**Product**
A solar-recharged cyborg cockroach: a living insect that carries an electronic backpack and is steered by radio.

**Who needs it and why**
- Research groups who test insects as scouts in rubble and pipes.
- Today's units end a run when the battery is flat. These must recharge in the field.

**Volume and cost**
- 20 a year.
- Mid-priced research equipment. Hand assembly is acceptable.

**The host (given)**
- Adult Madagascar hissing cockroach, 5.5 g, about 58 mm long and 23 mm wide, its back 14.4 mm above the floor.
- Thorax: three shields, 24.5 mm long together.
- Abdomen: 33 mm long, eight rings, each nodding 6° down and 5° up.
- It carries 5 g with ease and 15 g at most.

**Targets**
- Steers left and right on command from 10 m.
- 2 hours of steering on a full charge.
- 30 minutes of full sun gives at least 3 minutes of steering.
- Added mass: goal 5 g, limit 7.5 g.
- The mount holds 15 g, whichever way up the animal is.
- Height above the floor, wiring included: 40 mm at most.
- Legs, antennae and abdomen stay free. The animal rights itself within 60 s.

**Must work with**
- The laboratory's 2.4 GHz sending station.
- Its programming lead: six pins at 2.54 mm pitch.
- Its 3.7 V bench supply.

**Use and service**
- Dry ground, indoors and outdoors.
- Fitted while the animal is briefly anaesthetised.
- Storage and solar leads come off, and plain wire goes on, without soldering near the animal.
- Researchers must be able to revise stimulator, radio and charger separately.

**Maker**
A university instrument workshop with machine tools, several kinds of 3D printer, laser cutters, sheet-metal equipment and an electronics bench. It buys from circuit-board, moulding, coating, component and laboratory-animal suppliers.

**Design reasoning**

**What the animal can carry**

The animal is chassis and drive, so I start with its legs. I estimate the stride muscles from 0.2 MPa on 25 mm² of fibre at a 0.6 mm arm: 3 N·mm at the peak, and I rate them at half that. In a tripod gait one middle leg may carry half the weight. With 6.5 g of equipment the total is 12 g, or 0.118 N. The middle leg measures 7.6 + 10.0 + 5.6 = 23.2 mm from trochanter to toe. Even stretched flat it needs 0.059 × 23.2 = 1.4 N·mm, just inside the rating. That rating is my estimate, so the loaded walk has to be tried. With 15 g on board the same sum gives 2.3 N·mm, which only the peak covers. So 15 g is a load for the mount to survive, and every tenth of a gram matters.

**Steering without a motor**

I add no actuator. A pulse train on one cercus, the feeler at the tail, makes the insect turn to that side. The antennae are the alternative site, but each sweeps through 140° and a wire would have to follow. The cerci only ask for a wire with slack along the abdomen.

A silver wire enters each cercus, and a ground wire enters each side of the fifth ring. The bare ends lie almost 4 mm deep, sealed with beeswax. I take the tissue as 10 kΩ. With 1 kΩ in series, 3.3 V drives 3.3 / 11,000 = 0.3 mA. The signal wires arch clear of the back; their slack at full droop and side bend must be tried on the animal.

**Two hours from one gram**

Steering draws about 20 mA, 14 mA of it for the radio. Two hours need 40 mAh. A capacitor would have to deliver 144 C; over a 0.9 V swing that is 160 F, which has no place here. A 3.7 V lithium polymer pouch of 40 mAh weighs about 1.1 g with its protection strip and measures 20 × 12 × 3 mm. It must lie flat: on edge it would add 9 mm to a stack that reaches about 36 mm with its wiring, and break the 40 mm limit.

**Light on a bending back**

A rigid panel across the abdomen would splint the seven joints between its rings. A panel on top of the electronics, as large as the biggest board and on 1 mm laminate, would weigh 18 × 33 × 1 × 1.85 mg = 1.1 g at the worst height for righting. I buy an organic solar film instead: 4 µm of parylene, 5 mg, 17 mW. I allow 0.04 mm of room for it.

The film must not stretch. At 6° of droop its line, at most 3.7 mm above a ring's pivot, grows by up to 3.7 × 0.105 = 0.39 mm at each joint that it crosses. So the film is bonded to each ring in a flat band and steps down behind each rim, which stores about 0.2 mm by my estimate. At full droop it pulls taut at most joints. Hem and tail cap hang loose.

Three cells in series give 2.1 V open and may sag to about 1 V under load. A string long enough to reach 4.2 V would need more, narrower cells round a curved back, where the worst-lit cell limits them all. A boost converter takes less room. At 4.2 V I expect about 3 mA, or 12.6 mW of the film's 17 mW.

**A stack beside a crystal**

Laid out flat, three boards and a cell cover about 1,480 mm²; the thorax offers roughly 24 × 23 mm. They have to be stacked. One combined board would save the radio and boost laminates, about 1.1 g, but then every change to the charger means a new stimulator. I keep three boards, all FR4, etched and reflowed.

From the bottom up:

- Controller, 18 × 33 × 1.0 mm, with header holes on the 2.54 mm grid. Its six programming holes lie ahead of both the radio board and the insect's nose, so the lead's pins can enter from below.
- Radio, 15.2 × 29 × 1.0 mm, on 2 mm foam pads that leave lanes for the jumpers.
- Cell, on 1.5 mm foam pads.
- Boost board, 11.6 × 18 × 0.8 mm, on a 1 mm foam pad. A PET guard film keeps its solder joints off the pouch.

Thickness is settled by mass. Ordinary 1.6 mm laminate for all three would add 788 mm³, or 1.5 g, and bring the equipment to 8.0 g, over the limit.

The radio's crystal can is 3.5 mm high, more than the 1.5 mm gap under the cell. I put the cell beside it, 4.8 mm to the right, with 1.3 mm between them. The boost board follows. About 2.7 g off centre moves the balance point of the whole animal by about 1 mm. The cell also stops 4.8 mm short of the radio's rear edge, where the antenna is.

Leads have to come off without an iron, so I use two-pole screw terminals. Upright, they would cover 73 of the boost board's 209 mm², which I want for the converter, inductor, trimmer and resistor. I lay them on their backs on bent pins, almost wholly beyond the board's ends, screws facing outward. The front terminal takes two leads per pole, one pair for the cell and one for the controller.

One turn of 10 mm polyimide tape holds the stack together.

**Standing on three shields**

The flat controller needs a seat on a domed back. A milled rigid block would fit one animal and rock on the next. I print a saddle in elastic resin: a 16 × 20 mm platform 1.2 mm thick, a solid middle, and 34 square columns cut to the nominal skin. Printing suits 20 a year and needs no tooling. Middle and columns have 163 mm² of footprint, so 15 g hanging upside down pulls on the glue with 0.15 / 163 = 0.9 kPa. Lying on its side is worse: with the load 20 mm above the glue, 0.15 × 20 = 3 N·mm on a section modulus of about 310 mm³ gives 10 kPa at the outer columns.

The controller reaches 3.7 mm behind the saddle, over the first ring of the abdomen. With that ring fully raised, about 1 mm remains.

**Fitting it to a sleeping insect**

The boost board is built and set to 4.2 V first. The stack is then built upward from the controller, its wires soldered as it grows, and taped. The insect sleeps under carbon dioxide while film, electrodes, saddle and stack go on. Gold-coated contact strips and tinned copper tabs follow, with fine leads to the rear terminal. The cell is connected after the animal recovers.

To revise a board, the tape is cut, the pads are parted and the jumpers are unsoldered. The four electrode wires are soldered to the controller, so changing that board means soldering beside the animal. For storage the controller's red lead comes out of its terminal; there is no switch.

**Against the brief**

- *Steering from 10 m:* to be tested. I expect about 5 dB of antenna mismatch inside the stack. Channel and protocol have yet to be matched to the laboratory's 2.4 GHz station.
- *2 hours:* to be tested. 40 mAh / 20 mA is exactly 2 h, with no reserve for an ageing cell. So the radio must listen in bursts while steering, or the cell must grow.
- *Sun:* to be tested. Standby takes 0.25 mA and leaves 2.75 mA, so 30 minutes store 1.4 mAh, or 4 minutes of steering. This depends on firmware still to be written. A full charge takes over 14 hours of sun.
- *Mass:* the 5 g goal is missed; the 7.5 g limit is met at an estimated 6.5 g. The terminals alone are 1.2 g. Lighter connectors and a single board could come close to the goal, at the cost of easy changes. The goal stays open until the buyer has been asked.
- *15 g on the mount:* to be tested. With the load at the top of the stack and the animal on its side, the saddle's glue sees about 10 kPa and the cell's foam pads, without help from the tape, 0.15 × 14 / 45 = 47 kPa. Neither bond is proven, least of all the one on living cuticle. The animal itself would be working near its peak.
- *Height:* met in the walking stance, about 36 mm over the highest wire.
- *Free limbs and abdomen:* missed for the antennae at full lift. Pointing diagonally forward and up, they touch the controller, which overhangs them. Before release controller, radio board and saddle must all be trimmed clear of the curved whips' whole sweep, and the programming and supply holes moved, the former to where the lead can still reach. Whether the circuits still fit the smaller boards is to be checked. It is missed too for the abdomen at full droop, where the film pulls taut. Before release it must be bonded with enough slack at every joint for full droop and side bend together; whether the gold tracks survive the deeper folds is to be tested. Whether the hind legs clear the ground wires at full swing is to be tested.
- *Righting in 60 s:* to be tested. The stack is tall and slightly off centre.
- *Programming lead:* met by the full-length controller, but open again once its front is cut back.
- *3.7 V supply:* open. In the cell's place it leaves 3.7 − 3.3 = 0.4 V over the controller's regulator, whose dropout must be checked.
- *Separate boards:* met, one each for stimulator, radio and charger. On a fitted animal the first two still need an iron; whether they need plugs is a question for the researchers.
- *Brief anaesthesia:* not shown. Film, electrodes and glue must be timed in a trial fitting.
- *Outdoors:* to be tested. The pouch's heat in full sun must be compared with its charging limit.
- *Storage and solar leads off without solder:* met, at the screw terminals.
- *Cost:* not costed; parts and assembly hours are still to be priced.

The weak spot I like least is the right contact strip. With a free tail it would stand about 15 mm out from the flank. The tail would carry no current, so the strip is cut off at the edge of its copper tab. The tab still stands about 4 mm out and can snag in rubble, as can the wire loops. Its seat must move in toward the flank. The electrode loops need their slack; how they pass through rubble is to be tested. The model doesn't yet have any of the changes due before release: it still shows the controller, radio board and saddle untrimmed, the programming and supply holes unmoved, the film without the added slack and the tab standing out.

design.py (build123d, millimetres) builds the pieces and their assembly, and ends with product, the parts list, where each made piece names the folder of its shop programs. Part 1 of 2:

FILE: design.py
"""Solar-charged cyborg cockroach: a living insect with a radio stimulator on its thorax and a solar film on its abdomen. +y is the head, +x the insect's right."""

import functools
import math
import random

from build123d import *


LEFT, RIGHT = -1, 1
SIDES = {"left": LEFT, "right": RIGHT}
ON_BASE = (Align.CENTER, Align.CENTER, Align.MIN)

# ---- Host: a live adult Madagascar hissing cockroach from a breeder. Its own muscles move and hold every joint.
# Only its cuticle is drawn: muscles, nerves and the soft membranes of the joints lie within
# Skin: y, half width, height of the belly, of the flank's edge and of the back.
SKIN = [
    (-46.0, 2.2, 6.2, 6.9, 7.6),
    (-44.3, 5.3, 5.2, 7.0, 9.0),
    (-41.0, 8.3, 4.4, 7.2, 10.7),
    (-37.0, 10.1, 4.0, 7.5, 12.0),
    (-29.0, 11.3, 3.9, 8.0, 13.5),
    (-21.0, 11.6, 4.0, 8.2, 14.3),
    (-13.0, 11.5, 4.5, 8.2, 14.4),
    (-6.5, 10.8, 4.7, 7.9, 14.4),
    (0.5, 9.1, 4.8, 7.7, 14.1),
    (4.0, 8.4, 5.5, 7.8, 13.8),
    (7.0, 7.4, 6.8, 8.0, 13.2),
    (9.5, 6.1, 7.5, 8.3, 11.8),
    (10.8, 4.9, 7.9, 8.5, 10.4),
    (11.5, 3.5, 8.2, 8.6, 9.2),
]
TAIL_Y, NOSE_Y = SKIN[0][0], SKIN[-1][0]
SHIELD_EDGES = [0.5, -6.5, -13.0]  # rear edges of the three thoracic shields
SEGMENTS, SEGMENT_PITCH = 8, 4.0
RIMS = [SHIELD_EDGES[-1] - k * SEGMENT_PITCH for k in range(SEGMENTS)]
TUCK, RING_GAP = 0.35, 0.35  # each plate starts this far under the one before it, and this far behind its rim
COLLAR, SOCKET, LIP = (1.4, 1.2), (2.1, 0.9), 0.12  # length and taper of a segment's collar, and of the hollow that it slides in
RING_PIVOT = (0.5, 0.4)  # ahead of the rim, and the share of the way from the flank up to the back
# The hood's two humps and the scoop between them: x, y, height and spread.
HOOD_RELIEF = [(-4.0, 6.8, 1.5, 2.3), (4.0, 6.8, 1.5, 2.3), (0, 7.6, -0.6, 2.2)]
KEEL_R, KEEL_Y = 0.18, (7.4, 11.0)
MARGIN_R, MARGIN_SUNK, MARGIN_ANGLE = 0.5, 0.2, 84  # the raised bead along the side of each shield
BRIM_R = 0.42  # on the hood it runs on round the front
CERCUS_AT, CERCUS_SPLAY, CERCUS_DROOP, CERCUS_D, CERCUS_LENGTH = (4.9, -43.1, 6.3), 40, 20, 1.3, 1.3
GROUND_SEGMENT, GROUND_ANGLE, GROUND_SETBACK, ELECTRODE_HOLE, ELECTRODE_DEPTH = 5, 112, 1.3, 0.25, 4.0  # pricked with a pin
TISSUE_OHMS = 10000  # of the living tissue between a cercus and its ground electrode, at 50 Hz

# Legs: the hip, then length and width of coxa, femur, tibia and tarsus
LEGS = {
    "front": ((3.9, 2.4, 4.8), (5.2, 6.7, 4.4, 4.2), (3.0, 2.0, 1.7, 0.8)),
    "middle": ((4.2, -4.2, 4.6), (5.3, 7.6, 10.0, 5.6), (3.4, 2.3, 1.7, 1.0)),
    "hind": ((4.2, -10.6, 4.3), (5.6, 8.8, 11.5, 5.8), (3.6, 2.6, 1.7, 1.0)),
}
LINKS = ("coxa", "trochanter", "femur", "tibia", "tarsus")
LEG_JOINTS = ("hip", "trochanter", "femur twist", "knee", "ankle")
COXA_ROOT, HIP_SOCKET_R, COXA_T, FEMUR_T, TIBIA_T, TROCHANTER_LENGTH = 1.7, 1.8, 1.9, 1.6, 1.35, 1.5
CONDYLE, APEX_D, GROOVE_REACH, ANKLE_R, JOINT_PLAY = (1.15, 0.9), 1.6, 2.2, 0.38, 0.03  # a link's flat root turns in the grooved end of the one before
SPINE_D, SPINE_TIP_D, SPINE_LENGTH, SPINE_PITCH, SPINE_RAKE = 0.5, 0.05, 1.7, 1.4, 45
SPINE_ROWS = (20, 90, 160, 270)
TARSOMERES = (0.3, 0.15, 0.13, 0.12, 0.3)  # shares of the foot's length
TARSUS_BOW, TOE_R, CLAW_D, CLAW_LENGTH = 0.3, 0.35, 0.3, 1.0

NECK_AT, NECK_R, HOOD_R = (0, 6.9, 6.7), 1.4, 4.65  # the head turns in a round hollow under the hood
# Head, from the neck: height, how far ahead, half width and half depth.
HEAD = [
    (2.9, 1.8, 0.5, 0.3), (2.6, 1.9, 1.6, 1.0), (1.9, 2.1, 2.5, 1.5), (0.9, 2.3, 3.0, 1.85), (-0.2, 2.4, 3.15, 1.95),
    (-1.3, 2.3, 3.0, 1.9), (-2.4, 2.0, 2.5, 1.65), (-3.2, 1.7, 1.95, 1.3), (-3.8, 1.5, 1.3, 0.9), (-4.1, 1.4, 0.5, 0.35),
]
EYE, MANDIBLE = ((2.35, 2.8, 0.6), (0.9, 0.9, 1.5)), ((1.05, 2.0, -3.6), (0.7, 0.7, 1.1))  # centre and radii
CLYPEUS, LABRUM = ((0, 3.2, -2.4), (1.4, 0.75, 0.8)), ((0, 2.6, -3.6), (1.0, 0.55, 0.9))
PALPS = [(0.5, [(1.5, 1.5, -3.0), (2.7, 1.9, -3.7), (3.3, 3.3, -4.1), (3.4, 4.4, -5.2)]), (0.36, [(0.5, 1.0, -3.6), (0.8, 0.9, -4.8), (1.2, 1.7, -5.5)])]
ANTENNA_AT, ANTENNA_DROOP, ANTENNA_ROLL = (2.0, 10.6, 5.4), 4, 5
ANTENNA_LINE = [(1.9, 0), (5.2, -1.7), (8.1, -4.8), (9.8, -7.8), (11.4, -11.7), (13.4, -16.3)]
ANTENNA_SWEEP = {"left": 8, "right": 75}
ANTENNA_D, ANTENNA_TIP_D, ANTENNA_RINGS, SCAPE, PEDICEL_D = 0.48, 0.1, 40, (1.3, 0.75), 0.6

# Swing of the hinges, from the straight joint
SWING = {"trochanter": (10, 130), "femur twist": (-45, 45), "knee": (-130, -10)}
# Swing of the ball joints
HIP_SWING = {"tilt": (-30, 30), "lean": (-40, 15), "turn": (-40, 40)}  # from mid-stride: the coxa spreads, drops, and swings fore and aft
ANKLE_SWING = {"tilt": (-60, 60), "lean": (-60, 60), "turn": (-40, 40)}  # from mid-stride
NECK_SWING = {"tilt": (-25, 25), "lean": (-30, 25), "turn": (-20, 20)}  # the head turns, nods and rolls
RING_SWING = {"tilt": (-3, 3), "lean": (-6, 5), "turn": (-1.5, 1.5)}  # a segment bends sideways, nods and twists
ANTENNA_LIFT, ANTENNA_REACH = (-30, 60), (-15, 125)  # from level, and from straight out

# A leg's pose: heading (outward from straight ahead) and slope of coxa and of femur, heading of the tibia, heading and slope of the tarsus.
STANCE = {
    ("left", "front"): (168, -29, 123, 22, 150, -20, -2),
    ("left", "middle"): (200, -27, 110, 17, 182, 146, -17),
    ("left", "hind"): (205, -23, 137, 11, 201, 204, -10),
    ("right", "front"): (160, -32, 58, 18, 85, 50, -8),
    ("right", "middle"): (155, -25, 56, 21, 86, 98, -8),
    ("right", "hind"): (190, -22, 76, 20, 162, 175, -10),
}

# ---- Backpack
GLUE = 0.03
SADDLE_W, SADDLE_L, SADDLE_T, SADDLE_Y, SADDLE_TOP = 16.0, 20.0, 1.2, -2.8, 16.0
COLUMN, COLUMN_PITCH, COLUMN_COUNT, COLUMN_REACH = 1.5, (2.3, 2.55), (7, 8), 5.5
VAULT_W, VAULT_L = 6.1, 14.2
GRID, HOLE_D = 2.54, 1.0  # 0.1 inch header holes

CONTROLLER_W, CONTROLLER_L, CONTROLLER_T = 18.0, 33.0, 1.0
RADIO_W, RADIO_L, RADIO_T = 15.2, 29.0, 1.0
CELL_W, CELL_L, CELL_T = 12.0, 20.0, 3.0  # pouch size 301220
CELL_HEAD, CELL_SEAM, CELL_SEAL_Z = 3.2, 0.3, 1.1
PROTECTION, PROTECTION_CHIP = (10.0, 2.6, 0.5), (2.9, 1.6, 1.0)
BOOST_W, BOOST_L, BOOST_T = 11.6, 18.0, 0.8
RADIO_PAD, RADIO_PAD_Y = (10.0, 2.0, 2.0), (7.0, -8.7)
CELL_PAD, CELL_PAD_X, CELL_PAD_Y = (7.5, 2.4, 1.5), 3.8, (5.0, -7.6)  # both under the flat of the pouch, which clears the radio's chip by 0.5
BOOST_PAD, BOOST_PAD_X, PAD_R = (8.0, 12.8, 1.0), 0.65, 0.3  # lies between the solder joints, which are cropped to 0.5 and hang free
CELL_GUARD = (10.0, CELL_L, 0.1)  # a film over pouch and protection strip, under those joints
# The cell lies beside the crystal, so it and the boost board stand to the right.
CONTROLLER_AT = Vector(0, 0, SADDLE_TOP)
RADIO_AT = Vector(0, 0, CONTROLLER_AT.Z + CONTROLLER_T + RADIO_PAD[2])
CELL_AT = Vector(4.8, 0.3, RADIO_AT.Z + RADIO_T + CELL_PAD[2])
BOOST_AT = Vector(CELL_AT.X, -2.0, CELL_AT.Z + CELL_T + CELL_GUARD[2] + BOOST_PAD[2])
CONTROLLER_TOP, RADIO_TOP = CONTROLLER_AT.Z + CONTROLLER_T, RADIO_AT.Z + RADIO_T

CONTROLLER_HOLES = {
    "left": [(-3 * GRID, (5 - k) * GRID) for k in range(12)],
    "right": [(3 * GRID, (5 - k) * GRID) for k in range(12)],
    "front": [((k - 2.5) * GRID, 6 * GRID) for k in range(6)],
}
RADIO_HOLES = [((k // 2 - 2.2) * GRID, 12.9 - k % 2 * GRID) for k in range(8)]
WIRED_HOLES = {"left": (3, 9, 10, 11), "right": (0, 1, 3, 8, 9, 10, 11)}
SOLDER_D, SOLDER_H = 1.6, 0.5
CRYSTAL_AT, CRYSTAL, CRYSTAL_PITCH = (-4.8, 1.0), (4.6, 11.0, 3.5), 4.88  # HC-49S can
LEAD_D, LEAD_HOLE_D = 0.45, 0.65
CRYSTAL_HOLES = [(CRYSTAL_AT[0], CRYSTAL_AT[1] + way * CRYSTAL_PITCH / 2) for way in (1, -1)]
BOOST_ROW = 7.7
SPARE_HOLES = [(-4.5, -BOOST_ROW), (-2.4, -BOOST_ROW)]
RESISTOR_HOLES = [(-4.6, 3.2), (-0.3, -BOOST_ROW)]
RESISTOR_D, RESISTOR_L, RESISTOR_LIFT = 1.8, 3.6, 1.1
INDUCTOR_AT, INDUCTOR = (2.9, -3.9), (4.0, 4.0, 1.8)
TRIMMER_AT, TRIMMER = (-1.0, 4.7), (3.6, 3.0, 1.2)

# Two-pole screw terminal, 2.54 pitch. Each lies on its back on bent pins.
BLOCK_W, BLOCK_D, BLOCK_H = 5.6, 6.5, 8.7
BLOCK_FRONT_H, BLOCK_BACK_H, BLOCK_TOP_D, BLOCK_LEDGE, SCREW_Y = 5.3, 2.8, 3.3, 0.4, 0.4
MOUTH, MOUTH_Z, BLOCK_PIN_D = (2.0, 2.6, 2.8), 2.9, 0.8
CAGE, CAGE_Z, CAGE_WINDOW = (2.1, 3.0, 4.0), 1.5, (1.7, 1.9)
CAGE_FLOOR = MOUTH_Z - CAGE_WINDOW[1] / 2
SCREW_D, SCREW_LENGTH, SCREW_HEAD_D, SCREW_HEAD_H = 1.6, 4.8, 2.0, 1.2
# Terminals: the middle of the base on the boost board, the way the screws face, and their tilt upward.
TERMINALS = {"Solar": ((3.2, -9.2, 1.8), -1, 10), "Cell": ((0.0, 9.0, 2.4), 1, 21)}
POLES = (-GRID / 2, GRID / 2)
TERMINAL_HOLES = {name: [(at[0] + x, way * BOOST_ROW) for x in POLES] for name, (at, way, _) in TERMINALS.items()}
TAPE_W, TAPE_T, TAPE_Y, TAPE_CRINKLE = 10.0, 0.06, -0.6, 0.25
TAPE_SAG = (0.2, 0.85, 1.9)  # its front edge sinks onto the boost board's corner: x, depth and spread
# The tape's way from the controller's left edge over the stack, where it runs askew up to the front terminal: x, z, and the y of its middle.
TAPE_WAY = [
    (-9.25, 17.0, -0.6), (-9.0, 19.0, -0.7), (-8.1, 21.2, -0.6), (-7.4, 23.1, -0.1), (-5.9, 24.2, 0.7), (-3.6, 24.9, 1.7), (-1.6, 26.3, 2.0), (0.0, 27.9, 1.7),
    (2.0, 28.5, 1.2), (4.5, 28.25, 1.2), (6.6, 28.25, 1.3), (8.8, 27.5, 1.2), (10.7, 26.8, 0.7), (11.2, 24.5, 0.3), (11.1, 21.8, 0.0), (10.2, 19.2, -0.3), (9.5, 17.0, -0.6),
]

# ---- Solar module: one limp film, bonded to each segment in a flat band and free between them. Its gold tracks lie inside it and fold with it.
FILM_T = 0.04
FILM_FRONT, FILM_REAR, FILM_GLUE = RIMS[0] - 0.4, TAIL_Y - 0.5, 0.08
FILM_ANGLES = (8, 23, 37, 49, 60, 70, 79, 87)  # from the ridge, to each side
BONDED_ARC, BONDED_TO = 37, RIMS[-1] - 1.2  # beyond these the hem and the cap over the tail hang loose
FILM_TUCK = 0.15
CRINKLE, CREASE_RAKE = 0.8, 1.6  # the creases' greatest height, and how far they run back on their way down the hem
# How far the hem overhangs the flanks: y, left and right.
HEM = [(FILM_REAR, 0.8, 0), (-45.5, 1.6, 0.2), (-43, 1.0, 0), (-41.5, 1.5, 0), (-40, 2.6, 0), (-37, 1.1, 0.1), (-33, 0.9, 0.6), (-28, 0.5, 1.2), (-24, 0.6, 0.7), (-19, 0.3, 1.2), (FILM_FRONT, 0, 0.2)]
STRIP_T, STRIP_Y = 0.1, RIMS[0] - SEGMENT_PITCH / 2
# Left contact strip: its foot lies at an angle round the back, a little askew, and its free end bends up.
STRIP_W, STRIP_FOOT, STRIP_R, STRIP_ANGLE, STRIP_SKEW, STRIP_BEND, STRIP_END = 3.4, 1.6, 1.0, -60, -20, 45, 8.5
# Right contact strip: from its foot to a flat seat for the tab, where it is cut off so that no free tail can snag.
RIBBON_W, RIBBON_FOOT, RIBBON_SEAT = 2.2, (37, 43, 49), ((11.6, -14.3, 11.5), (14.3, -13.1, 12.4))
TAB = (3.0, 5.0, 0.3)  # the thinnest copper sheet
SEAL_D = 1.1
POWER_WIRE, POWER_CORE, JUMPER_WIRE, FINE_WIRE = 1.1, 0.35, 0.3, 0.18  # all insulated, and stripped at their ends
UNDER_SCREW = {"Solar": FINE_WIRE, "Cell": 2 * POWER_CORE}

# Gait: each leg's pose at the start and at the end of a stride, and how high the toe swings forward.
STRIDE = {
    "front": ((160, -32, 55, 17, 80, 45, -8), (185, -29, 92, 19, 132, 85, -8)),
    "middle": ((182, -26, 76, 19, 116, 95, -10), (198, -25, 100, 17, 146, 122, -10)),
    "hind": ((190, -22, 84, 16, 152, 135, -10), (200, -22, 124, 12, 160, 148, -10)),
}
STEP_LIFT = 1.2
# Drives: the robot has no motor. A pulse train on a cercus reaches the leg ganglia through the nerve cord, and lengthens the strides of the other side.
# So the axes that the controller moves are the six strides, each powered by the muscles that fill the coxa and pull on the trochanter.
# The insect's reflexes move all its other joints, without any command. N m and degrees a second, estimated from 0.2 MPa on 25 mm2 of fibre at an arm of 0.6.
STRIDE_MUSCLES = {"rated": 0.0015, "peak": 0.003, "speed": 200}


# ---- The skin


def skin(y):
    """Half width, belly, flank and back at y, on a smooth curve through the rows."""
    k = max(i for i in range(len(SKIN) - 1) if i == 0 or SKIN[i][0] <= y)
    before, a, b, after = SKIN[max(k - 1, 0)], SKIN[k], SKIN[k + 1], SKIN[min(k + 2, len(SKIN) - 1)]
    step = b[0] - a[0]
    t = (y - a[0]) / step
    sizes = []
    for i in range(1, 5):
        rise_a, rise_b = step * (b[i] - before[i]) / (b[0] - before[0]), step * (after[i] - a[i]) / (after[0] - a[0])
        sizes.append((1 - t) ** 2 * ((1 + 2 * t) * a[i] + t * rise_a) + t * t * ((3 - 2 * t) * b[i] + (t - 1) * rise_b))
    return sizes


def skin_point(y, angle, inset=0.0, sizes=None):
    """A point of the skin; the angle runs from the ridge of the back toward the right flank."""
    half, belly, flank, back = sizes or skin(y)
    x, up = (half - inset) * math.sin(math.radians(angle)), math.cos(math.radians(angle))
    relief = sum(height * math.exp(-((math.dist((x, y), at) / spread) ** 2)) for *at, height, spread in HOOD_RELIEF)
    return Vector(x, y, flank + ((back - flank + relief if up > 0 else flank - belly) - inset) * up)


def section(y, inset=0.0, sizes=None):
    """Across the body at y."""
    points = [skin_point(y, angle, inset, sizes) for angle in range(-180, 180, 10)]
    return Face(Wire([Edge.make_spline(points, periodic=True, parameters=list(range(len(points) + 1)))]))


def ring_pivot(rim):
    *_, flank, back = skin(rim)
    return Vector(0, rim + RING_PIVOT[0], flank + (back - flank) * RING_PIVOT[1])


def socket(rim):
    """Sections of the hollow under a rim, which takes the next segment's collar."""
    return [section(rim + ahead, inset, skin(rim)) for ahead, inset in (SOCKET, (0, LIP))]


def plate(front, rear, proud=0.0):
    """Sections of one overlapping plate."""
    return [section(front, TUCK - proud), section((front + rear) / 2, TUCK / 5 - proud), section(rear, -proud)]


def ellipsoid(radii):
    return Solid.make_sphere(1).transform_geometry(Matrix([[radii[0], 0, 0, 0], [0, radii[1], 0, 0], [0, 0, radii[2], 0], [0, 0, 0, 1]]))


def oval(x, width, thick):
    return Face(Wire([Edge.make_ellipse(width / 2, thick / 2, Plane.YZ.offset(x))]))


def round_end(x, depth, width, thick):
    """Sections that close a link over this depth, in the order of x."""
    return [oval(x + depth * math.sin(a), width * math.cos(a), thick * math.cos(a)) for a in map(math.radians, (0, 30, 58, 80))][:: 1 if depth > 0 else -1]


def blended(sections):
    """A body lofted through many sections, four at a time, so that it does not swing between them."""
    skins = [Shell.make_loft([face.outer_wire() for face in sections[k : k + 4]]) for k in range(0, len(sections) - 1, 3)]
    return Solid(Shell([sections[0], *(face for part in skins for face in part.faces()), sections[-1]]))


def club(length, d):
    """One piece of a foot, palp or antenna, along z: a thin stalk that swells toward its round end."""
    with BuildPart() as piece:
        with BuildSketch(Plane.XZ):
            with BuildLine():
                Polyline((0, length + d / 5), (0, -d / 5), (d / 4, -d / 5), (d / 2, length - 0.3 * d))
                RadiusArc((d / 2, length - 0.3 * d), (0, length + d / 5), -d / 2)
            make_face()
        revolve(axis=Axis.Z)
    return piece.part


@functools.cache
def shields(proud=0.0):
    """The outside of the thorax: the hood and two more shields, each overlapping the next."""
    with BuildPart() as outside:
        add(blended([section(NOSE_Y + (SHIELD_EDGES[0] - NOSE_Y) * (k / 12) ** 1.4, -proud) for k in range(13)]))
        for front, rear in zip(SHIELD_EDGES, SHIELD_EDGES[1:]):
            loft(plate(front, rear, proud))
    return outside.part


# ---- Where the joints lie. A link lies along x, and its hinges turn about z.


def bearing(side, heading, slope):
    heading, slope = math.radians(heading), math.radians(slope)
    return Vector(SIDES[side] * math.sin(heading) * math.cos(slope), math.cos(heading) * math.cos(slope), math.sin(slope))


def leg_frames(side, pair, pose=None, lift=0.0):
    """The places of coxa, trochanter, femur, tibia and tarsus. The tibia slopes so that the toe is on the floor, or lifted."""
    (x, y, z), lengths, _ = LEGS[pair]
    pose = pose or STANCE[side, pair]
    coxa, femur, tarsus = bearing(side, *pose[:2]), bearing(side, *pose[2:4]), bearing(side, *pose[5:])
    hip = Vector(SIDES[side] * x, y, z)
    trochanter = hip + coxa * lengths[0]
    knee = trochanter + femur * lengths[1]
    tibia = bearing(side, pose[4], math.degrees(math.asin((TOE_R + lift - tarsus.Z * lengths[3] - knee.Z) / lengths[2])))
    ankle = knee + tibia * lengths[2]
    upper, lower, up = coxa.cross(femur), tibia.cross(femur), Vector(0, 0, 1) - tarsus * tarsus.Z
    links = ((hip, coxa, upper), (trochanter, femur, upper), (trochanter, femur, lower), (knee, tibia, lower), (ankle, tarsus, up))
    return [Plane(at, x_dir=along, z_dir=pin).location for at, along, pin in links]


def hinge_angles(frames):
    """Of trochanter, femur twist and knee."""
    coxa, trochanter, femur, tibia, _ = map(Plane, frames)
    turns = ((coxa.x_dir, femur.x_dir, coxa.z_dir), (trochanter.z_dir, femur.z_dir, femur.x_dir), (femur.x_dir, tibia.x_dir, femur.z_dir))
    return {joint: math.degrees(math.atan2(a.cross(b).dot(axis), a.dot(b))) for joint, (a, b, axis) in zip(SWING, turns)}


def ball_angles(axis, move):
    """Tilt, lean and turn of a ball joint with this axis, for this move."""
    squarest = min((Vector(1, 0, 0), Vector(0, 1, 0), Vector(0, 0, 1)), key=lambda way: abs(way.dot(axis)))
    frame = Plane((0, 0, 0), x_dir=axis.cross(squarest), z_dir=axis).location
    return dict(zip(("tilt", "lean", "turn"), (frame.inverse() * move * frame).orientation))


def antenna_frame(side):
    """x along the antenna's root; it curves backward."""
    right = Plane(Pos(ANTENNA_AT) * Rot(0, ANTENNA_DROOP, 0) * Rot(ANTENNA_ROLL, 0, ANTENNA_SWEEP[side]))
    origin, along, up = [Vector(SIDES[side] * v.X, v.Y, v.Z) for v in (right.origin, right.x_dir, right.z_dir)]
    return Plane(origin, x_dir=along, z_dir=up * SIDES[side]).location


def cercus_plane(way):
    splay = math.radians(CERCUS_SPLAY)
    return Plane((way * CERCUS_AT[0], *CERCUS_AT[1:]), z_dir=(way * math.sin(splay), -math.cos(splay), -math.tan(math.radians(CERCUS_DROOP))))


def ground_plane(way):
    """The small flat on the fifth segment where a ground wire goes in."""
    spot = skin_point(RIMS[GROUND_SEGMENT - 1] - GROUND_SETBACK, way * GROUND_ANGLE, TUCK)
    return Plane(spot, z_dir=(way, 0, -1))


def electrode_sites(number):
    """Left and right: planes that face out of this segment where its electrodes enter."""
    if number == GROUND_SEGMENT:
        return [ground_plane(way) for way in (LEFT, RIGHT)]
    return [cercus_plane(way).offset(CERCUS_LENGTH) for way in (LEFT, RIGHT)] if number == SEGMENTS else []


# ---- Parts of the host


def make_thorax():
    edge = [skin_point(NOSE_Y - back, 88, MARGIN_SUNK / 2) for back in (10.8, 8, 5, 2.5, 1, 0.15)]
    brim = Edge.make_spline([*edge, skin_point(NOSE_Y, 0) + (0, MARGIN_SUNK, -MARGIN_SUNK), *(Vector(-p.X, p.Y, p.Z) for p in edge[::-1])])
    keel = Edge.make_spline([skin_point(KEEL_Y[0] + (KEEL_Y[1] - KEEL_Y[0]) * k / 4, 0, KEEL_R / 3) for k in range(5)])
    with BuildPart() as thorax:
        add(shields())
        for front, rear in zip(SHIELD_EDGES, SHIELD_EDGES[1:]):
            for t in (0.06, 0.2, 0.4, 0.6, 0.8, 0.96):
                with BuildSketch(Plane(skin_point(front + (rear - front) * t, MARGIN_ANGLE, MARGIN_SUNK + TUCK * (1 - t) ** 2), x_dir=(-1, 0, 0), z_dir=(0, 1, 0))):
                    Circle(MARGIN_R)
            mirror(loft(), about=Plane.YZ)
        for line, radius in ((brim, BRIM_R), (keel, KEEL_R)):
            with BuildSketch(Plane(line @ 0, z_dir=line % 0)):
                Circle(radius)
            sweep(path=line)
        with Locations(NECK_AT):
            Sphere(HOOD_R, rotation=(0, 0, 90), mode=Mode.SUBTRACT)
            Cone(NECK_R - 0.3, NECK_R, HOOD_R + 0.5, rotation=(90, 0, 0), align=ON_BASE)
            Sphere(NECK_R, rotation=(90, 0, 0))
        with Locations(*[(way * x, y, z) for (x, y, z), *_ in LEGS.values() for way in (LEFT, RIGHT)]):
            Sphere(HIP_SOCKET_R, mode=Mode.SUBTRACT)
        loft(socket(RIMS[0]), mode=Mode.SUBTRACT)
    return thorax.part


def make_segment(number):
    """One ring of the abdomen, with a collar that slides under the ring before it. The last bears the cerci."""
    rim = RIMS[number - 1]
    front, rear = rim - RING_GAP, rim - SEGMENT_PITCH
    with BuildPart() as segment:
        loft([section(rim + COLLAR[0], COLLAR[1], skin(rim)), section(front, TUCK)])
        if number == SEGMENTS:
            loft([section(front, TUCK), *(section(TAIL_Y + ahead) for ahead in (3.2, 1.8, 0.7, 0))])
            with Locations(*[cercus_plane(way) for way in (LEFT, RIGHT)]):
                Cone(CERCUS_D / 2 + 0.2, CERCUS_D / 2, CERCUS_LENGTH, align=ON_BASE)
        else:
            loft(plate(front, rear))
            loft(socket(rear), mode=Mode.SUBTRACT)
        if number == GROUND_SEGMENT:
            with Locations(*[ground_plane(way) for way in (LEFT, RIGHT)]):
                Cylinder(SEAL_D / 2 + 0.1, 1, align=ON_BASE, mode=Mode.SUBTRACT)
        if sites := electrode_sites(number):
            with Locations(*sites):
                Cylinder(ELECTRODE_HOLE / 2, 2 * ELECTRODE_DEPTH, mode=Mode.SUBTRACT)
    return segment.part


def make_head():
    """About the neck: a heart-shaped capsule with the mouth downward, two eyes, lip, jaws and two pairs of palps."""
    with BuildPart() as head:
        add(blended([Face(Wire([Edge.make_ellipse(half_width, half_depth, Plane((0, y, z)))])) for z, y, half_width, half_depth in HEAD]))
        for at, radii in (CLYPEUS, LABRUM):
            with Locations(at):
                add(ellipsoid(radii))
        for way in (LEFT, RIGHT):
            for (x, y, z), radii in (EYE, MANDIBLE):
                with Locations((way * x, y, z)):
                    add(ellipsoid(radii), rotation=(0, 0, 90 + way * 90))
            for d, line in PALPS:
                palp = [Vector(way * x, y, z) for x, y, z in line]
                for a, b in zip(palp, palp[1:]):
                    with Locations(Plane(a, z_dir=b - a)):
                        add(club((b - a).length, d))
        with Locations(*[antenna_frame(side).position - NECK_AT for side in SIDES]):
            Sphere(SCAPE[1] / 2 + JOINT_PLAY, mode=Mode.SUBTRACT)
        Sphere(NECK_R + JOINT_PLAY, mode=Mode.SUBTRACT)
    return head.part


def make_antenna():
    """Ball, scape and pedicel, then the whip, which tapers to a point."""
    line = Edge.make_spline([Vector(p) for p in ANTENNA_LINE], tangents=[Vector(1, 0), Vector(1, -2)])
    with BuildPart() as antenna:
        Sphere(SCAPE[1] / 2, rotation=(0, 90, 0))
        for start, end, d in ((0, *SCAPE), (SCAPE[0], ANTENNA_LINE[0][0] + 0.1, PEDICEL_D)):
            with Locations(Plane.YZ.offset(start)):
                add(club(end - start, d))
        for t in (k / ANTENNA_RINGS for k in range(ANTENNA_RINGS + 1)):
            with BuildSketch(Plane(line @ t, x_dir=(0, 0, 1), z_dir=line % t)):
                Circle((ANTENNA_D + (ANTENNA_TIP_D - ANTENNA_D) * t**1.5) / 2)
        loft(ruled=True)
    return antenna.part


def groove(joint):
    """The room that the next link's root sweeps."""
    arc = Edge.make_circle(GROOVE_REACH, start_angle=SWING[joint][0], end_angle=SWING[joint][1])
    with BuildPart() as room:
        with BuildSketch():
            add(Face(Wire([Edge.make_line((0, 0), arc @ 0), arc, Edge.make_line(arc @ 1, (0, 0))])))
            offset(amount=CONDYLE[0] / 2 + JOINT_PLAY)
        extrude(amount=CONDYLE[1] / 2 + JOINT_PLAY, both=True)
    return room.part


def make_coxa(side, pair):
    """A broad plate that lies back along the belly and bulges downward."""
    _, (length, *_), (width, *_) = LEGS[pair]
    bulge = Pos(0, 0, -SIDES[side] * 0.1)
    with BuildPart() as coxa:
        middle = [bulge * oval(0.35 * length, width, COXA_T), bulge * oval(0.7 * length, 0.78 * width, COXA_T)]
        add(blended([*round_end(0, -COXA_ROOT, 0.9 * width, 0.9 * COXA_T), *middle, *round_end(length, APEX_D / 2, APEX_D + 0.2, APEX_D)]))
        with Locations((length, 0)):
            add(groove("trochanter"), mode=Mode.SUBTRACT)
    return coxa.part


def make_trochanter():
    """The short link that the stride's muscles pull on. The femur twists on its end."""
    with BuildPart() as trochanter:
        add(blended([*round_end(0, -CONDYLE[0] / 2, *CONDYLE), oval(TROCHANTER_LENGTH, *CONDYLE)]))
    return trochanter.part


def make_femur(pair):
    _, (_, length, *_), (_, width, *_) = LEGS[pair]
    shaft = length - TROCHANTER_LENGTH
    with BuildPart() as femur:
        middle = [oval(TROCHANTER_LENGTH + t * shaft, wide * width, thick * FEMUR_T) for t, wide, thick in ((0.33, 1, 1), (0.66, 0.9, 1))]
        add(blended([oval(TROCHANTER_LENGTH, *CONDYLE), *middle, *round_end(length, APEX_D / 2, APEX_D, APEX_D - 0.1)]))
        with Locations((length, 0)):
            add(groove("knee"), mode=Mode.SUBTRACT)
    return femur.part


def make_tibia(pair):
    """It thickens toward the foot, and bears four rows of spines."""
    _, (*_, length, _), (*_, width, _) = LEGS[pair]
    stations = [length - 1.3 - k * SPINE_PITCH for k in range(int((length - 3) / SPINE_PITCH) + 1)]
    with BuildPart() as tibia:
        shaft = length - APEX_D / 2
        middle = [oval(shaft / 3, 0.8 * width, 0.76 * TIBIA_T), oval(2 * shaft / 3, 0.97 * width, 0.96 * TIBIA_T)]
        add(blended([*round_end(0, -CONDYLE[0] / 2, *CONDYLE), *middle, *round_end(shaft, APEX_D / 2 - 0.2, width, TIBIA_T)]))
        for k, row in enumerate(SPINE_ROWS):
            with Locations(*[Pos(x - k % 2 * 0.4, 0, 0) * Rot(row - 90, 0, 0) * Rot(0, 0, SPINE_RAKE) * Rot(0, 90, 0) * Pos(0, 0, 0.3) for x in stations]):
                Cone(SPINE_D / 2, SPINE_TIP_D / 2, SPINE_LENGTH, align=ON_BASE)
        with Locations((length, 0)):
            Sphere(ANKLE_R + JOINT_PLAY, mode=Mode.SUBTRACT)
    return tibia.part


def make_tarsus(side, pair):
    """Five pieces on a gentle bow, then the pad with its two claws."""
    _, (*_, length), (*_, width) = LEGS[pair]
    shares = [sum(TARSOMERES[:k]) for k in range(len(TARSOMERES) + 1)]
    line = [Vector(length * t, -SIDES[side] * TARSUS_BOW * math.sin(math.pi * t)) for t in shares]
    with BuildPart() as tarsus:
        Sphere(ANKLE_R, rotation=(0, 0, 180))
        for k, (a, b) in enumerate(zip(line, line[1:])):
            with Locations(Plane(a, x_dir=(0, 0, -1), z_dir=b - a)):
                add(club((b - a).length - TOE_R * (b is line[-1]), width * (1 - 0.06 * k)))
        with Locations(line[-1]):
            Sphere(TOE_R)
        with Locations(*[Plane(line[-1], z_dir=(0.7, way, -0.1)) for way in (LEFT, RIGHT)]):
            Cone(CLAW_D / 2, SPINE_TIP_D / 2, CLAW_LENGTH, align=ON_BASE)
    return tarsus.part


# ---- Pieces of the backpack


def make_saddle():
    """A platform on a vault and a field of columns, their feet cut to the three shields."""
    grid = GridLocations(*COLUMN_PITCH, *COLUMN_COUNT).local_locations
    feet = [p for p in grid if abs(p.position.X) > VAULT_W / 2 or abs(p.position.Y) > VAULT_L / 2]
    feet = [p for p in feet if abs(p.position.X) + COLUMN / 2 < 0.87 * skin(SADDLE_Y + p.position.Y)[0]]
    with BuildPart() as saddle:
        top = Plane((0, SADDLE_Y, SADDLE_TOP))
        with BuildSketch(top):
            RectangleRounded(SADDLE_W, SADDLE_L, 0.5)
        extrude(amount=-SADDLE_T)
        with BuildSketch(top):
            Rectangle(VAULT_W, VAULT_L)
            with Locations(*feet):
                Rectangle(COLUMN, COLUMN)
        extrude(amount=-COLUMN_REACH)
        add(shields(GLUE), mode=Mode.SUBTRACT)
        with Locations((0, TAPE_Y, SADDLE_TOP)):  # the wrap passes through this recess
            Box(SADDLE_W, TAPE_W + 0.4, 2 * (TAPE_T + GLUE), mode=Mode.SUBTRACT)
    return saddle.part


def board(width, length, thick, holes, lead_holes=()):
    with BuildPart() as laminate:
        with BuildSketch():
            Rectangle(width, length)
            for spots, d in ((holes, HOLE_D), (lead_holes, LEAD_HOLE_D)):
                for spot in spots:
                    with Locations(spot):
                        Circle(d / 2, mode=Mode.SUBTRACT)
        extrude(amount=thick)
    return laminate.part


def make_controller_board():
    return board(CONTROLLER_W, CONTROLLER_L, CONTROLLER_T, sum(CONTROLLER_HOLES.values(), []))


def make_radio_board():
    return board(RADIO_W, RADIO_L, RADIO_T, RADIO_HOLES, CRYSTAL_HOLES)


def make_boost_board():
    return board(BOOST_W, BOOST_L, BOOST_T, sum(TERMINAL_HOLES.values(), SPARE_HOLES), RESISTOR_HOLES)


def make_pad(size):
    with BuildPart() as pad:
        with BuildSketch():
            RectangleRounded(*size[:2], PAD_R)
        extrude(amount=size[2])
    return pad.part


def make_solder_joint():
    with BuildPart() as joint:
        with BuildSketch(Plane.XZ):
            with BuildLine():
                Polyline((0, SOLDER_H), (0, 0), (SOLDER_D / 2, 0))
                TangentArc((0, SOLDER_H), (SOLDER_D / 2, 0), tangent=(1, 0))
            make_face()
        revolve(axis=Axis.Z)
    return joint.part


def make_crystal():
    width, length, height = CRYSTAL
    with BuildPart() as crystal:
        with BuildSketch():
            SlotOverall(length - 0.9, width - 0.9, rotation=90)
        extrude(amount=height)
        fillet(crystal.edges().group_by(Axis.Z)[-1], 0.5)
        with BuildSketch():
            SlotOverall(length, width, rotation=90)
        extrude(amount=0.6)
        with Locations(*[(0, way * CRYSTAL_PITCH / 2, -RADIO_T) for way in (1, -1)]):
            Cylinder(LEAD_D / 2, RADIO_T, align=ON_BASE)
    return crystal.part


def make_battery():
    """A pouch with its side seams folded up, and a flat seal at the front that carries the protection strip."""
    with BuildPart() as battery:
        with Locations((0, -CELL_HEAD / 2, 0)):
            Box(CELL_W - 3 * CELL_SEAM, CELL_L - CELL_HEAD, CELL_T, align=ON_BASE)
        fillet(battery.edges(), 0.9)
        with Locations(*[(way * (CELL_W - CELL_SEAM) / 2, -CELL_HEAD / 2, 0.4) for way in (LEFT, RIGHT)]):
            Box(CELL_SEAM, CELL_L - CELL_HEAD, CELL_T - 0.8, align=ON_BASE)
        with BuildSketch(Plane.XY.offset(CELL_SEAL_Z)):
            Rectangle(CELL_W - CELL_SEAM, CELL_L - 1)
        extrude(amount=-CELL_SEAM)
    return battery.part


def make_protection_strip():
    with BuildPart() as strip:
        Box(*PROTECTION, align=ON_BASE)
        with BuildSketch(Plane.XY.offset(PROTECTION[2])):
            with GridLocations(PROTECTION[0] / 2, 0, 2, 1):
                Rectangle(*PROTECTION_CHIP[:2])
        extrude(amount=PROTECTION_CHIP[2])
    return strip.part


def make_end_tape():
    with BuildPart() as tape:
        with BuildSketch(Plane.XZ.offset(-CELL_L / 2)):
            with Locations((0, CELL_T / 2)):
                RectangleRounded(CELL_W - CELL_SEAM + 2 * TAPE_T, CELL_T, 0.7)
                RectangleRounded(CELL_W - CELL_SEAM, CELL_T - 2 * TAPE_T, 0.7 - TAPE_T, mode=Mode.SUBTRACT)
        extrude(amount=CELL_HEAD)
    return tape.part


def make_inductor():
    width, length, height = INDUCTOR
    with BuildPart() as inductor:
        for z, size, thick in ((0, 0, 0.4), (0.4, 0.4, height - 0.8), (height - 0.4, 0, 0.4)):
            with BuildSketch(Plane.XY.offset(z)):
                RectangleRounded(width - size, length - size, 0.8)
            extrude(amount=thick)
    return inductor.part


def make_trimmer():
    width, length, height = TRIMMER
    with BuildPart() as trimmer:
        Box(width, length, height - 0.4, align=ON_BASE)
        Cylinder(length / 2 - 0.3, height, align=ON_BASE)
        with Locations(Pos(0, 0, height), Pos(0, 0, height) * Rot(0, 0, 90)):
            Box(1.7, 0.45, 0.6, mode=Mode.SUBTRACT)
    return trimmer.part


def make_resistor():
    half = math.dist(*RESISTOR_HOLES) / 2
    with BuildPart() as resistor:
        with Locations((0, 0, RESISTOR_LIFT)):
            with GridLocations(RESISTOR_L - 1.1, 0, 2, 1):
                Cylinder(RESISTOR_D / 2, 1.1, rotation=(0, 90, 0))
            fillet(resistor.edges().filter_by(GeomType.CIRCLE), 0.35)
            Cylinder(RESISTOR_D / 2 - 0.12, RESISTOR_L - 1.1, rotation=(0, 90, 0))
        with BuildLine(Plane.XZ):
            FilletPolyline((-half, -BOOST_T), (-half, RESISTOR_LIFT), (half, RESISTOR_LIFT), (half, -BOOST_T), radius=0.8)
        with BuildSketch(Plane((-half, 0, -BOOST_T))):
            Circle(LEAD_D / 2)
        sweep()
    return resistor.part


def resistor_frame():
    a, b = (BOOST_AT + Vector(*hole, BOOST_T) for hole in RESISTOR_HOLES)
    return Plane((a + b) / 2, x_dir=b - a, z_dir=(0, 0, 1)).location


def terminal_frame(name):
    """z along the screws, the wire mouths toward -y."""
    at, way, tilt = TERMINALS[name]
    return Plane(BOOST_AT + at, x_dir=(way, 0, 0), z_dir=(0, way * math.cos(math.radians(tilt)), math.sin(math.radians(tilt)))).location


def make_terminal_block():
    half, top = BLOCK_D / 2, BLOCK_TOP_D / 2
    with BuildPart() as block:
        with BuildSketch(Plane.YZ):
            Polygon((-half, 0), (half, 0), (half, BLOCK_BACK_H), (SCREW_Y + top, BLOCK_H), (SCREW_Y - top, BLOCK_H), (BLOCK_LEDGE - half, BLOCK_FRONT_H), (-half, BLOCK_FRONT_H), align=None)
        extrude(amount=BLOCK_W / 2, both=True)
        fillet(block.edges(), 0.15)
        for x in POLES:
            with Locations((x, MOUTH[1] / 2 - half, MOUTH_Z)):
                Box(*MOUTH, mode=Mode.SUBTRACT)
            with Locations((x, 0, 0)):
                Box(CAGE[0], BLOCK_D - 1.4, 1.0, align=ON_BASE, mode=Mode.SUBTRACT)
            with Locations((x, SCREW_Y, CAGE_Z)):
                Box(*CAGE, align=ON_BASE, mode=Mode.SUBTRACT)
            with Locations((x, SCREW_Y, 0)):
                Cylinder(SCREW_HEAD_D / 2 + 0.03, BLOCK_H, align=ON_BASE, mode=Mode.SUBTRACT)
    return block.part


def make_terminal_contact(name):
    """The tapped cage of one pole, its pin bent down into the boost board."""
    at, _, tilt = TERMINALS[name]
    cos, sin = math.cos(math.radians(tilt)), math.sin(math.radians(tilt))
    knee = Vector(0, 0, (BOOST_ROW - abs(at[1])) / cos)
    with BuildPart() as contact:
        with Locations((0, SCREW_Y, CAGE_Z)):
            Box(*CAGE, align=ON_BASE)
        with Locations((0, SCREW_Y, MOUTH_Z)):
            Box(CAGE_WINDOW[0], CAGE[1], CAGE_WINDOW[1], mode=Mode.SUBTRACT)
            Cylinder(SCREW_D / 2, CAGE[2], align=ON_BASE, mode=Mode.SUBTRACT)
        with BuildLine():
            FilletPolyline((0, 0, CAGE_Z), knee, knee + Vector(0, cos, -sin) * (at[2] + knee.Z * sin), radius=0.6)
        with BuildSketch(Plane.XY.offset(CAGE_Z)):
            Circle(BLOCK_PIN_D / 2)
        sweep()
    return contact.part


def make_terminal_screw():
    with BuildPart() as screw:
        Cylinder(SCREW_HEAD_D / 2, SCREW_HEAD_H, align=ON_BASE)
        chamfer(screw.edges().sort_by(Axis.Z)[-1], 0.15)
        with Locations((0, 0, -SCREW_LENGTH)):
            Cylinder(SCREW_D / 2, SCREW_LENGTH, align=ON_BASE)
        with Locations((0, 0, SCREW_HEAD_H)):
            Box(SCREW_HEAD_D, 0.4, 1.0, mode=Mode.SUBTRACT)
    return screw.part


def crumple(*place):
    """The share of the full crinkle at one place of a film or tape, 0 to 1."""
    return random.Random(str(place)).random()


def tape_section(middle, along, lifts=(0,) * 5):
    """Across the tape, which runs along this way and stands off the stack by these lifts."""
    out = along.cross(Vector(0, 1, 0)).normalized()
    points = [middle + (0, TAPE_W * (k / 4 - 0.5), 0) + out * lift for k, lift in enumerate(lifts)]
    under, over = [Edge.make_spline([p + out * t for p in points], parameters=list(range(5))) for t in (0, TAPE_T)]
    return Face(Wire([under, Edge.make_line(under @ 1, over @ 1), over, Edge.make_line(over @ 0, under @ 0)]))


def make_wrap():
    """One turn of polyimide tape: flat under the controller, then draped over the stack in soft wrinkles and short creases."""
    left, right = [Vector(way * CONTROLLER_W / 2, TAPE_Y, SADDLE_TOP) for way in (LEFT, RIGHT)]
    leftward, steps = Vector(-1, 0, 0), 72
    line = Edge.make_spline([left, *(Vector(x, y, z) for x, z, y in TAPE_WAY), right], tangents=[leftward, leftward], scale=False)
    sections = []
    for k in range(steps + 1):
        height = TAPE_CRINKLE * min(1, k / 5, (steps - k) / 5)
        sag = TAPE_SAG[1] * math.exp(-((((line @ (k / steps)).X - TAPE_SAG[0]) / TAPE_SAG[2]) ** 2))
        lifts = []
        for j in range(-2, 3):
            wrinkle = math.sin(0.4 * k + 0.55 * j * math.cos(k / 9)) ** 2
            crease = k % 3 == 0 and crumple(k, (j + k) // 3) > 0.62
            lifts.append(height * (wrinkle + crease) - sag * clamped(j / 2) ** 2)
        sections.append(tape_section(line @ (k / steps), line % (k / steps), lifts))
    with BuildPart() as wrap:
        add(blended(sections))
        loft([tape_section(end, leftward) for end in (right, left)])
    return wrap.part


# ---- Pieces of the solar module


def clamped(share):
    return max(0, min(1, share))


def film_point(y, angle, lift=0.0, crinkle=0.0):
    """On the back the film lies on each plate. Its hem stands off the flanks, and its cap hangs down over the tail."""
    number, on_body = sum(y < rim for rim in RIMS), max(y, TAIL_Y)
    along = clamped((RIMS[number - 1] - RING_GAP - y) / (SEGMENT_PITCH - RING_GAP))
    tuck = TUCK * ((1 - along) * (1 - 1.2 * along) if number < SEGMENTS else max(0, 1 - 2.6 * along) ** 2)
    bonded = BONDED_ARC + (FILM_ANGLES[-3] - BONDED_ARC) * clamped(1 + (y - RIMS[1]) / 2)  # the first band is bonded further down, under the strips
    hem, cap = clamped((abs(angle) - bonded) / (FILM_ANGLES[-1] - bonded)), clamped((BONDED_TO - y) / 1.2)
    loose = max(clamped(3.5 * hem) * (1 - 0.3 * hem**2), cap)
    half, belly, flank, back = skin(on_body)
    sizes = (half, belly, flank - 0.8 * (on_body - y), back - 2 * (on_body - y))
    slant = (skin_point(on_body + 0.1, angle) - skin_point(on_body, angle)).length / 0.1
    a, b = next(rows for rows in zip(HEM, HEM[1:]) if y <= rows[1][0])
    k = 1 + (angle > 0)
    overhang = a[k] + (b[k] - a[k]) * (y - a[0]) / (b[0] - a[0])
    inset = tuck * (hem == 0) - CRINKLE * loose * crinkle * clamped(half / 6) - (FILM_GLUE * (1 + loose) + lift) * slant
    return skin_point(y, angle, inset, sizes) + (math.copysign(overhang * hem**3, angle), 0, 0)


def film_section(row, y, stray):
    """Across the film. In the hem its creases rake back, stray, and rise to different heights; over the tail they fan out."""
    angles = [-a for a in FILM_ANGLES[::-1]] + list(FILM_ANGLES)
    inside = clamped(min(RIMS[1] + 1 - y, y - FILM_REAR - 1) / 4)
    nodes = []
    for k, angle in enumerate(angles):
        out = clamped((abs(angle) - BONDED_ARC) / (FILM_ANGLES[-1] - BONDED_ARC))
        shift = stray * clamped(2 * out) + inside * (0.6 * clamped(2 * out) * (crumple(angle, row) - 0.5) - CREASE_RAKE * out**2)
        ridge = k % 2 if y < BONDED_TO else (row + (crumple(row // 4, angle > 0) < out)) % 2 * (crumple(row, k // 3) > 0.3)
        nodes.append((y + shift, angle, 0.8 * ridge + 0.25 * crumple(row, angle, k) ** 2))
    on_body = max(y, TAIL_Y)
    bulges = [skin_point(on_body, (a + b) / 2) - (skin_point(on_body, a) + skin_point(on_body, b)) / 2 for a, b in zip(angles, angles[1:])]
    faces = []
    for lift in (0, FILM_T):
        points = [film_point(at, angle, lift, crinkle) - (0, lift / 2 * bool(stray), 0) for at, angle, crinkle in nodes]
        faces.append([Edge.make_spline([a, (a + b) / 2 + bulge, b], parameters=[0, 1, 2]) for a, b, bulge in zip(points, points[1:], bulges)])
    under, over = faces
    return Wire([*under, Edge.make_line(under[-1] @ 1, over[-1] @ 1), *over[::-1], Edge.make_line(over[0] @ 0, under[0] @ 0)])


def make_solar_film():
    """A flat band on each segment, a crumpled hem down both flanks and a pleated cap over the tail."""
    rows = [(FILM_FRONT, 0)]
    for rim in RIMS[1:]:
        rows += [(rim + 0.65 * SEGMENT_PITCH, 0), (rim + 0.35 * SEGMENT_PITCH, 0), (rim + 0.01, 0.4), (rim - FILM_TUCK, -0.3)]
    rows += [(BONDED_TO + (TAIL_Y - BONDED_TO) * k / 4, 0) for k in range(5)] + [(FILM_REAR, 0)]
    with BuildPart() as film:
        add(Solid.make_loft([film_section(k, *row) for k, row in enumerate(rows)], ruled=True))
    return film.part


def strip_frame():
    """On the film's left contact, where it is bonded to the first segment: x toward the head, z out of the film."""
    angle, y, lift = STRIP_ANGLE, STRIP_Y, FILM_T + GLUE
    out = (film_point(y, angle + 1, lift) - film_point(y, angle - 1, lift)).cross(film_point(y + 1, angle, lift) - film_point(y - 1, angle, lift)).normalized()
    return Plane(film_point(y, angle, lift), x_dir=Vector(0, 1, 0) - out * out.Y, z_dir=out).location * Rot(0, 0, STRIP_SKEW) * Pos(-STRIP_FOOT / 2, 0, 0)


def strip_line():
    """The middle of the left strip's thickness, seen from its edge."""
    with BuildLine() as line:
        foot = Line((0, STRIP_T / 2), (STRIP_FOOT, STRIP_T / 2))
        bend = JernArc(foot @ 1, foot % 1, STRIP_R + STRIP_T / 2, STRIP_BEND)
        Line(bend @ 1, bend @ 1 + (bend % 1) * STRIP_END)
    return Plane.XZ * line.wire()


def make_left_strip():
    with BuildPart() as strip:
        with BuildSketch(Plane.YZ):
            Rectangle(STRIP_W, STRIP_T, align=(Align.CENTER, Align.MIN))
        sweep(path=strip_line())
    return strip.part


def ribbon_plane(at, along):
    """Across the right strip: x toward the head, y out of its gold face."""
    return Plane(at, x_dir=Vector(0, 0, 1).cross(along), z_dir=along)


def make_right_strip():
    """It leaves the film toward the side, and ends at its tab close by."""
    start, end = map(Vector, RIBBON_SEAT)
    seat, lift, foot = (end - start).normalized(), FILM_T + GLUE, []
    for angle in RIBBON_FOOT:
        across = (film_point(STRIP_Y + 1, angle, lift) - film_point(STRIP_Y - 1, angle, lift)).normalized()
        along = film_point(STRIP_Y, angle + 1, lift) - film_point(STRIP_Y, angle - 1, lift)
        foot.append(Plane(film_point(STRIP_Y, angle, lift), x_dir=across, z_dir=along - across * along.dot(across)))
    rise = Edge.make_spline([foot[-1].origin, start], tangents=[foot[-1].z_dir, seat])
    runs = (
        foot,
        [foot[-1], *(ribbon_plane(rise @ (k / 3), rise % (k / 3)) for k in (1, 2, 3))],
        [ribbon_plane(at, seat) for at in (start, end)],
    )
    with BuildPart() as strip:
        for run in runs:
            for plane in run:
                with BuildSketch(plane):
                    Rectangle(RIBBON_W, STRIP_T, align=(Align.CENTER, Align.MIN))
            loft()
    return strip.part

def tab_frame(side):
    """On the gold face, y toward its lead: at the left strip's free end, and across the right strip's end."""
    if side == "right":
        start, end = map(Vector, RIBBON_SEAT)
        seat = ribbon_plane((start + end) / 2, end - start)
        return Plane(seat.origin, x_dir=seat.z_dir, z_dir=seat.y_dir).location * Pos(0, (RIBBON_W - TAB[1]) / 2, STRIP_T)
    line = strip_line()
    along = line % 1
    face = along.cross(Vector(0, 1, 0))
    return strip_frame() * Plane(line @ 1 - along * (TAB[1] / 2 + 0.2) + face * STRIP_T / 2, x_dir=(0, -1, 0), z_dir=face).location


def make_seal():
    with BuildPart() as seal:
        Sphere(SEAL_D / 2, arc_size1=0, align=ON_BASE)
        Cylinder(0.1, SEAL_D * 2, mode=Mode.SUBTRACT)
    return seal.part


# ---- Poses, wires and the product


def stride(pair, part):
    return [a + (b - a) * part for a, b in zip(*STRIDE[pair])]


def leg_pose(side, pair, pose, lift=0):
    """Joint values, counted from the stance, for this pose with the toe on the floor or lifted."""
    now, then = leg_frames(side, pair), leg_frames(side, pair, pose, lift)
    coxa, *_, tibia, tarsus = [b * a.inverse() for a, b in zip(now, then)]
    values = {joint: hinge_angles(then)[joint] - angle for joint, angle in hinge_angles(now).items()}
    for joint, axis, move in (("hip", Vector(0, 0, 1), coxa), ("ankle", Plane(now[-2]).x_dir, tibia.inverse() * tarsus)):
        values |= {f"{joint}.{way}": angle for way, angle in ball_angles(axis, move).items()}
    return {f"{side} {pair} {joint}": round(angle, 1) for joint, angle in values.items()}


def gait(beat, turn=None, lift=STEP_LIFT):
    """One of the four beats of the tripod gait. In a turn the legs on the inner side mark time."""
    pose = {}
    for n, (side, pair) in enumerate(STANCE):
        phase = (beat + 2 * n) % 4
        pose |= leg_pose(side, pair, stride(pair, 0.5 if side == turn else (0, 0.5, 1, 0.5)[phase]), lift * (phase == 3))
    return pose


def from_cell_terminal(pole, shift):
    """One of the two leads of a pole, from where its insulation ends at the cage."""
    return [(terminal_frame("Cell") * Pos(POLES[pole], y, MOUTH_Z + shift)).position for y in (SCREW_Y - CAGE[1] / 2, -BLOCK_D / 2 - 0.3)]


def into_solar_terminal(pole):
    """Along the floor of the cage, to behind the screw."""
    return [(terminal_frame("Solar") * Pos(POLES[pole], y, CAGE_FLOOR + FINE_WIRE / 2)).position for y in (-BLOCK_D / 2 - 0.3, SCREW_Y - CAGE[1] / 2, SCREW_Y + SCREW_D / 2)]


def copies(piece, places):
    return [place * piece for place in places]


def xyz(vector):
    return [round(v, 4) for v in Vector(vector)]


def wire(d, finish, *points):
    """A wire through points on the thorax, or through (body, point)."""
    held = [p if isinstance(p, tuple) and isinstance(p[0], str) else ("thorax", p) for p in points]
    spots = [Vector(p) for _, p in held]
    ways = [(b - a).normalized() for a, b in zip(spots, spots[1:])]
    ways = [ways[0], *((a + b).normalized() for a, b in zip(ways, ways[1:])), ways[-1]]
    return {"d": d, "finish": finish, "through": [[body, xyz(spot), xyz(way)] for (body, _), spot, way in zip(held, spots, ways)]}


if __name__ == "__main__":
    legs = {leg: leg_frames(*leg) for leg in STANCE}
    bodies, joints, drives = {"thorax": ["Thorax-1"]}, [], []

    def joint(name, on, moves, copy, at, axis, swing, driven=False):
        """A joint of the insect: a hinge, or a ball if it swings three ways. The opposed muscles between its two parts hold it."""
        bodies[moves] = [copy]
        kind, parts = "ball" if isinstance(swing, dict) else "hinge", [bodies[on][0], copy]
        joints.append({"name": name, "type": kind, "on": on, "moves": moves, "at": xyz(at), "axis": xyz(axis), "range": swing, "lifted": True})
        if driven:
            drives.append({"joint": name, "by": parts, **STRIDE_MUSCLES})
        else:
            joints[-1]["holds_by"] = parts

    for n, rim in enumerate(RIMS, 1):
        joint(f"abdomen {n}", f"segment {n - 1}" if n > 1 else "thorax", f"segment {n}", f"Segment {n}-1", ring_pivot(rim), (0, -1, 0), RING_SWING)
    joint("neck", "thorax", "head", "Head-1", NECK_AT, (0, 1, 0), NECK_SWING)
    for n, (side, way) in enumerate(SIDES.items(), 1):
        swing = {"tilt": sorted(-end for end in ANTENNA_LIFT), "lean": sorted(-end for end in ANTENNA_LIFT), "turn": [end - ANTENNA_SWEEP[side] for end in ANTENNA_REACH]}
        joint(f"{side} antenna", "head", f"{side} antenna", f"Antenna-{n}", antenna_frame(side).position, (0, 0, way), swing)
    for n, ((side, pair), frames) in enumerate(legs.items(), 1):
        chain, own, hand = ["thorax", *(f"{side} {pair} {link}" for link in LINKS)], f"{side.title()} {pair}", 1 + (side == "right")
        names = [f"{own} coxa-1", f"Trochanter-{n}", f"{pair.title()} femur-{hand}", f"{pair.title()} tibia-{hand}", f"{own} tarsus-1"]
        _, trochanter, femur, tibia, _ = map(Plane, frames)
        axes = [(0, 0, 1), trochanter.z_dir, femur.x_dir, tibia.z_dir, tibia.x_dir]
        middle = leg_pose(side, pair, stride(pair, 0.5))
        swings = {name: [round(end - angle, 1) for end in SWING[name]] for name, angle in hinge_angles(frames).items()}
        for name, swing in (("hip", HIP_SWING), ("ankle", ANKLE_SWING)):
            about = {way: middle[f"{side} {pair} {name}.{way}"] for way in swing}
            swings[name] = {way: [min(0, round(about[way] + low)), max(0, round(about[way] + high))] for way, (low, high) in swing.items()}
        for k, name in enumerate(LEG_JOINTS):
            joint(f"{side} {pair} {name}", chain[k], chain[k + 1], names[k], frames[k].position, axes[k], swings[name], driven=name == "trochanter")
    insect = [parts[0] for parts in bodies.values()]

    screws = [terminal_frame(name) * Pos(x, SCREW_Y, CAGE_FLOOR + UNDER_SCREW[name] + SCREW_LENGTH) * Rot(0, 0, 60) for name in TERMINALS for x in POLES]
    grounds, cerci = electrode_sites(GROUND_SEGMENT), electrode_sites(SEGMENTS)
    numbers = range(1, SEGMENTS + 1)
    controller_joints = [Pos(*CONTROLLER_HOLES[row][k], CONTROLLER_TOP) for row, holes in WIRED_HOLES.items() for k in holes]
    solder_joints = controller_joints + [Pos(*hole, RADIO_TOP) for hole in RADIO_HOLES[:-1]]
    on_boost = Pos(BOOST_AT) * Pos(0, 0, BOOST_T)

    assembly = Compound(children=[
        make_thorax(),  # Thorax-1
        make_segment(1),  # Segment 1-1
        make_segment(2),  # Segment 2-1
        make_segment(3),  # Segment 3-1
        make_segment(4),  # Segment 4-1
        make_segment(5),  # Segment 5-1
        make_segment(6),  # Segment 6-1
        make_segment(7),  # Segment 7-1
        make_segment(8),  # Segment 8-1
        Pos(NECK_AT) * make_head(),  # Head-1
        *copies(make_antenna(), [antenna_frame(side) for side in SIDES]),  # Antenna
        *copies(make_trochanter(), [frames[1] for frames in legs.values()]),  # Trochanter
        legs["left", "front"][0] * make_coxa("left", "front"),  # Left front coxa-1
        legs["right", "front"][0] * make_coxa("right", "front"),  # Right front coxa-1
        *copies(make_femur("front"), [legs[side, "front"][2] for side in SIDES]),  # Front femur
        *copies(make_tibia("front"), [legs[side, "front"][3] for side in SIDES]),  # Front tibia
        legs["left", "front"][4] * make_tarsus("left", "front"),  # Left front tarsus-1
        legs["right", "front"][4] * make_tarsus("right", "front"),  # Right front tarsus-1
        legs["left", "middle"][0] * make_coxa("left", "middle"),  # Left middle coxa-1
        legs["right", "middle"][0] * make_coxa("right", "middle"),  # Right middle coxa-1
        *copies(make_femur("middle"), [legs[side, "middle"][2] for side in SIDES]),  # Middle femur
        *copies(make_tibia("middle"), [legs[side, "middle"][3] for side in SIDES]),  # Middle tibia
        legs["left", "middle"][4] * make_tarsus("left", "middle"),  # Left middle tarsus-1
        legs["right", "middle"][4] * make_tarsus("right", "middle"),  # Right middle tarsus-1
        legs["left", "hind"][0] * make_coxa("left", "hind"),  # Left hind coxa-1
        legs["right", "hind"][0] * make_coxa("right", "hind"),  # Right hind coxa-1
        *copies(make_femur("hind"), [legs[side, "hind"][2] for side in SIDES]),  # Hind femur
        *copies(make_tibia("hind"), [legs[side, "hind"][3] for side in SIDES]),  # Hind tibia
        legs["left", "hind"][4] * make_tarsus("left", "hind"),  # Left hind tarsus-1
        legs["right", "hind"][4] * make_tarsus("right", "hind"),  # Right hind tarsus-1
        make_saddle(),  # Saddle-1
        Pos(CONTROLLER_AT) * make_controller_board(),  # Controller board-1
        *copies(make_pad(RADIO_PAD), [Pos(0, y, CONTROLLER_TOP) for y in RADIO_PAD_Y]),  # Radio pad
        Pos(RADIO_AT) * make_radio_board(),  # Radio board-1
        *copies(make_solder_joint(), solder_joints),  # Solder joint
        Pos(*CRYSTAL_AT, RADIO_TOP) * make_crystal(),  # Crystal-1
        *copies(make_pad(CELL_PAD), [Pos(CELL_PAD_X, y, RADIO_TOP) for y in CELL_PAD_Y]),  # Cell pad
        Pos(CELL_AT) * make_battery(),  # Battery-1
        Pos(CELL_AT) * Pos(0, (CELL_L - CELL_HEAD) / 2, CELL_SEAL_Z) * make_protection_strip(),  # Protection strip-1
        Pos(CELL_AT) * make_end_tape(),  # End tape-1
        Pos(CELL_AT) * Pos(0, 0, CELL_T) * make_pad(CELL_GUARD),  # Cell guard-1
        Pos(BOOST_AT) * Pos(BOOST_PAD_X, 0, -BOOST_PAD[2]) * make_pad(BOOST_PAD),  # Boost pad-1
        Pos(BOOST_AT) * make_boost_board(),  # Boost board-1
        on_boost * Pos(INDUCTOR_AT) * make_inductor(),  # Inductor-1
        on_boost * Pos(TRIMMER_AT) * make_trimmer(),  # Trimmer-1
        resistor_frame() * make_resistor(),  # Charge resistor-1
        *copies(make_terminal_block(), [terminal_frame(name) for name in TERMINALS]),  # Terminal block
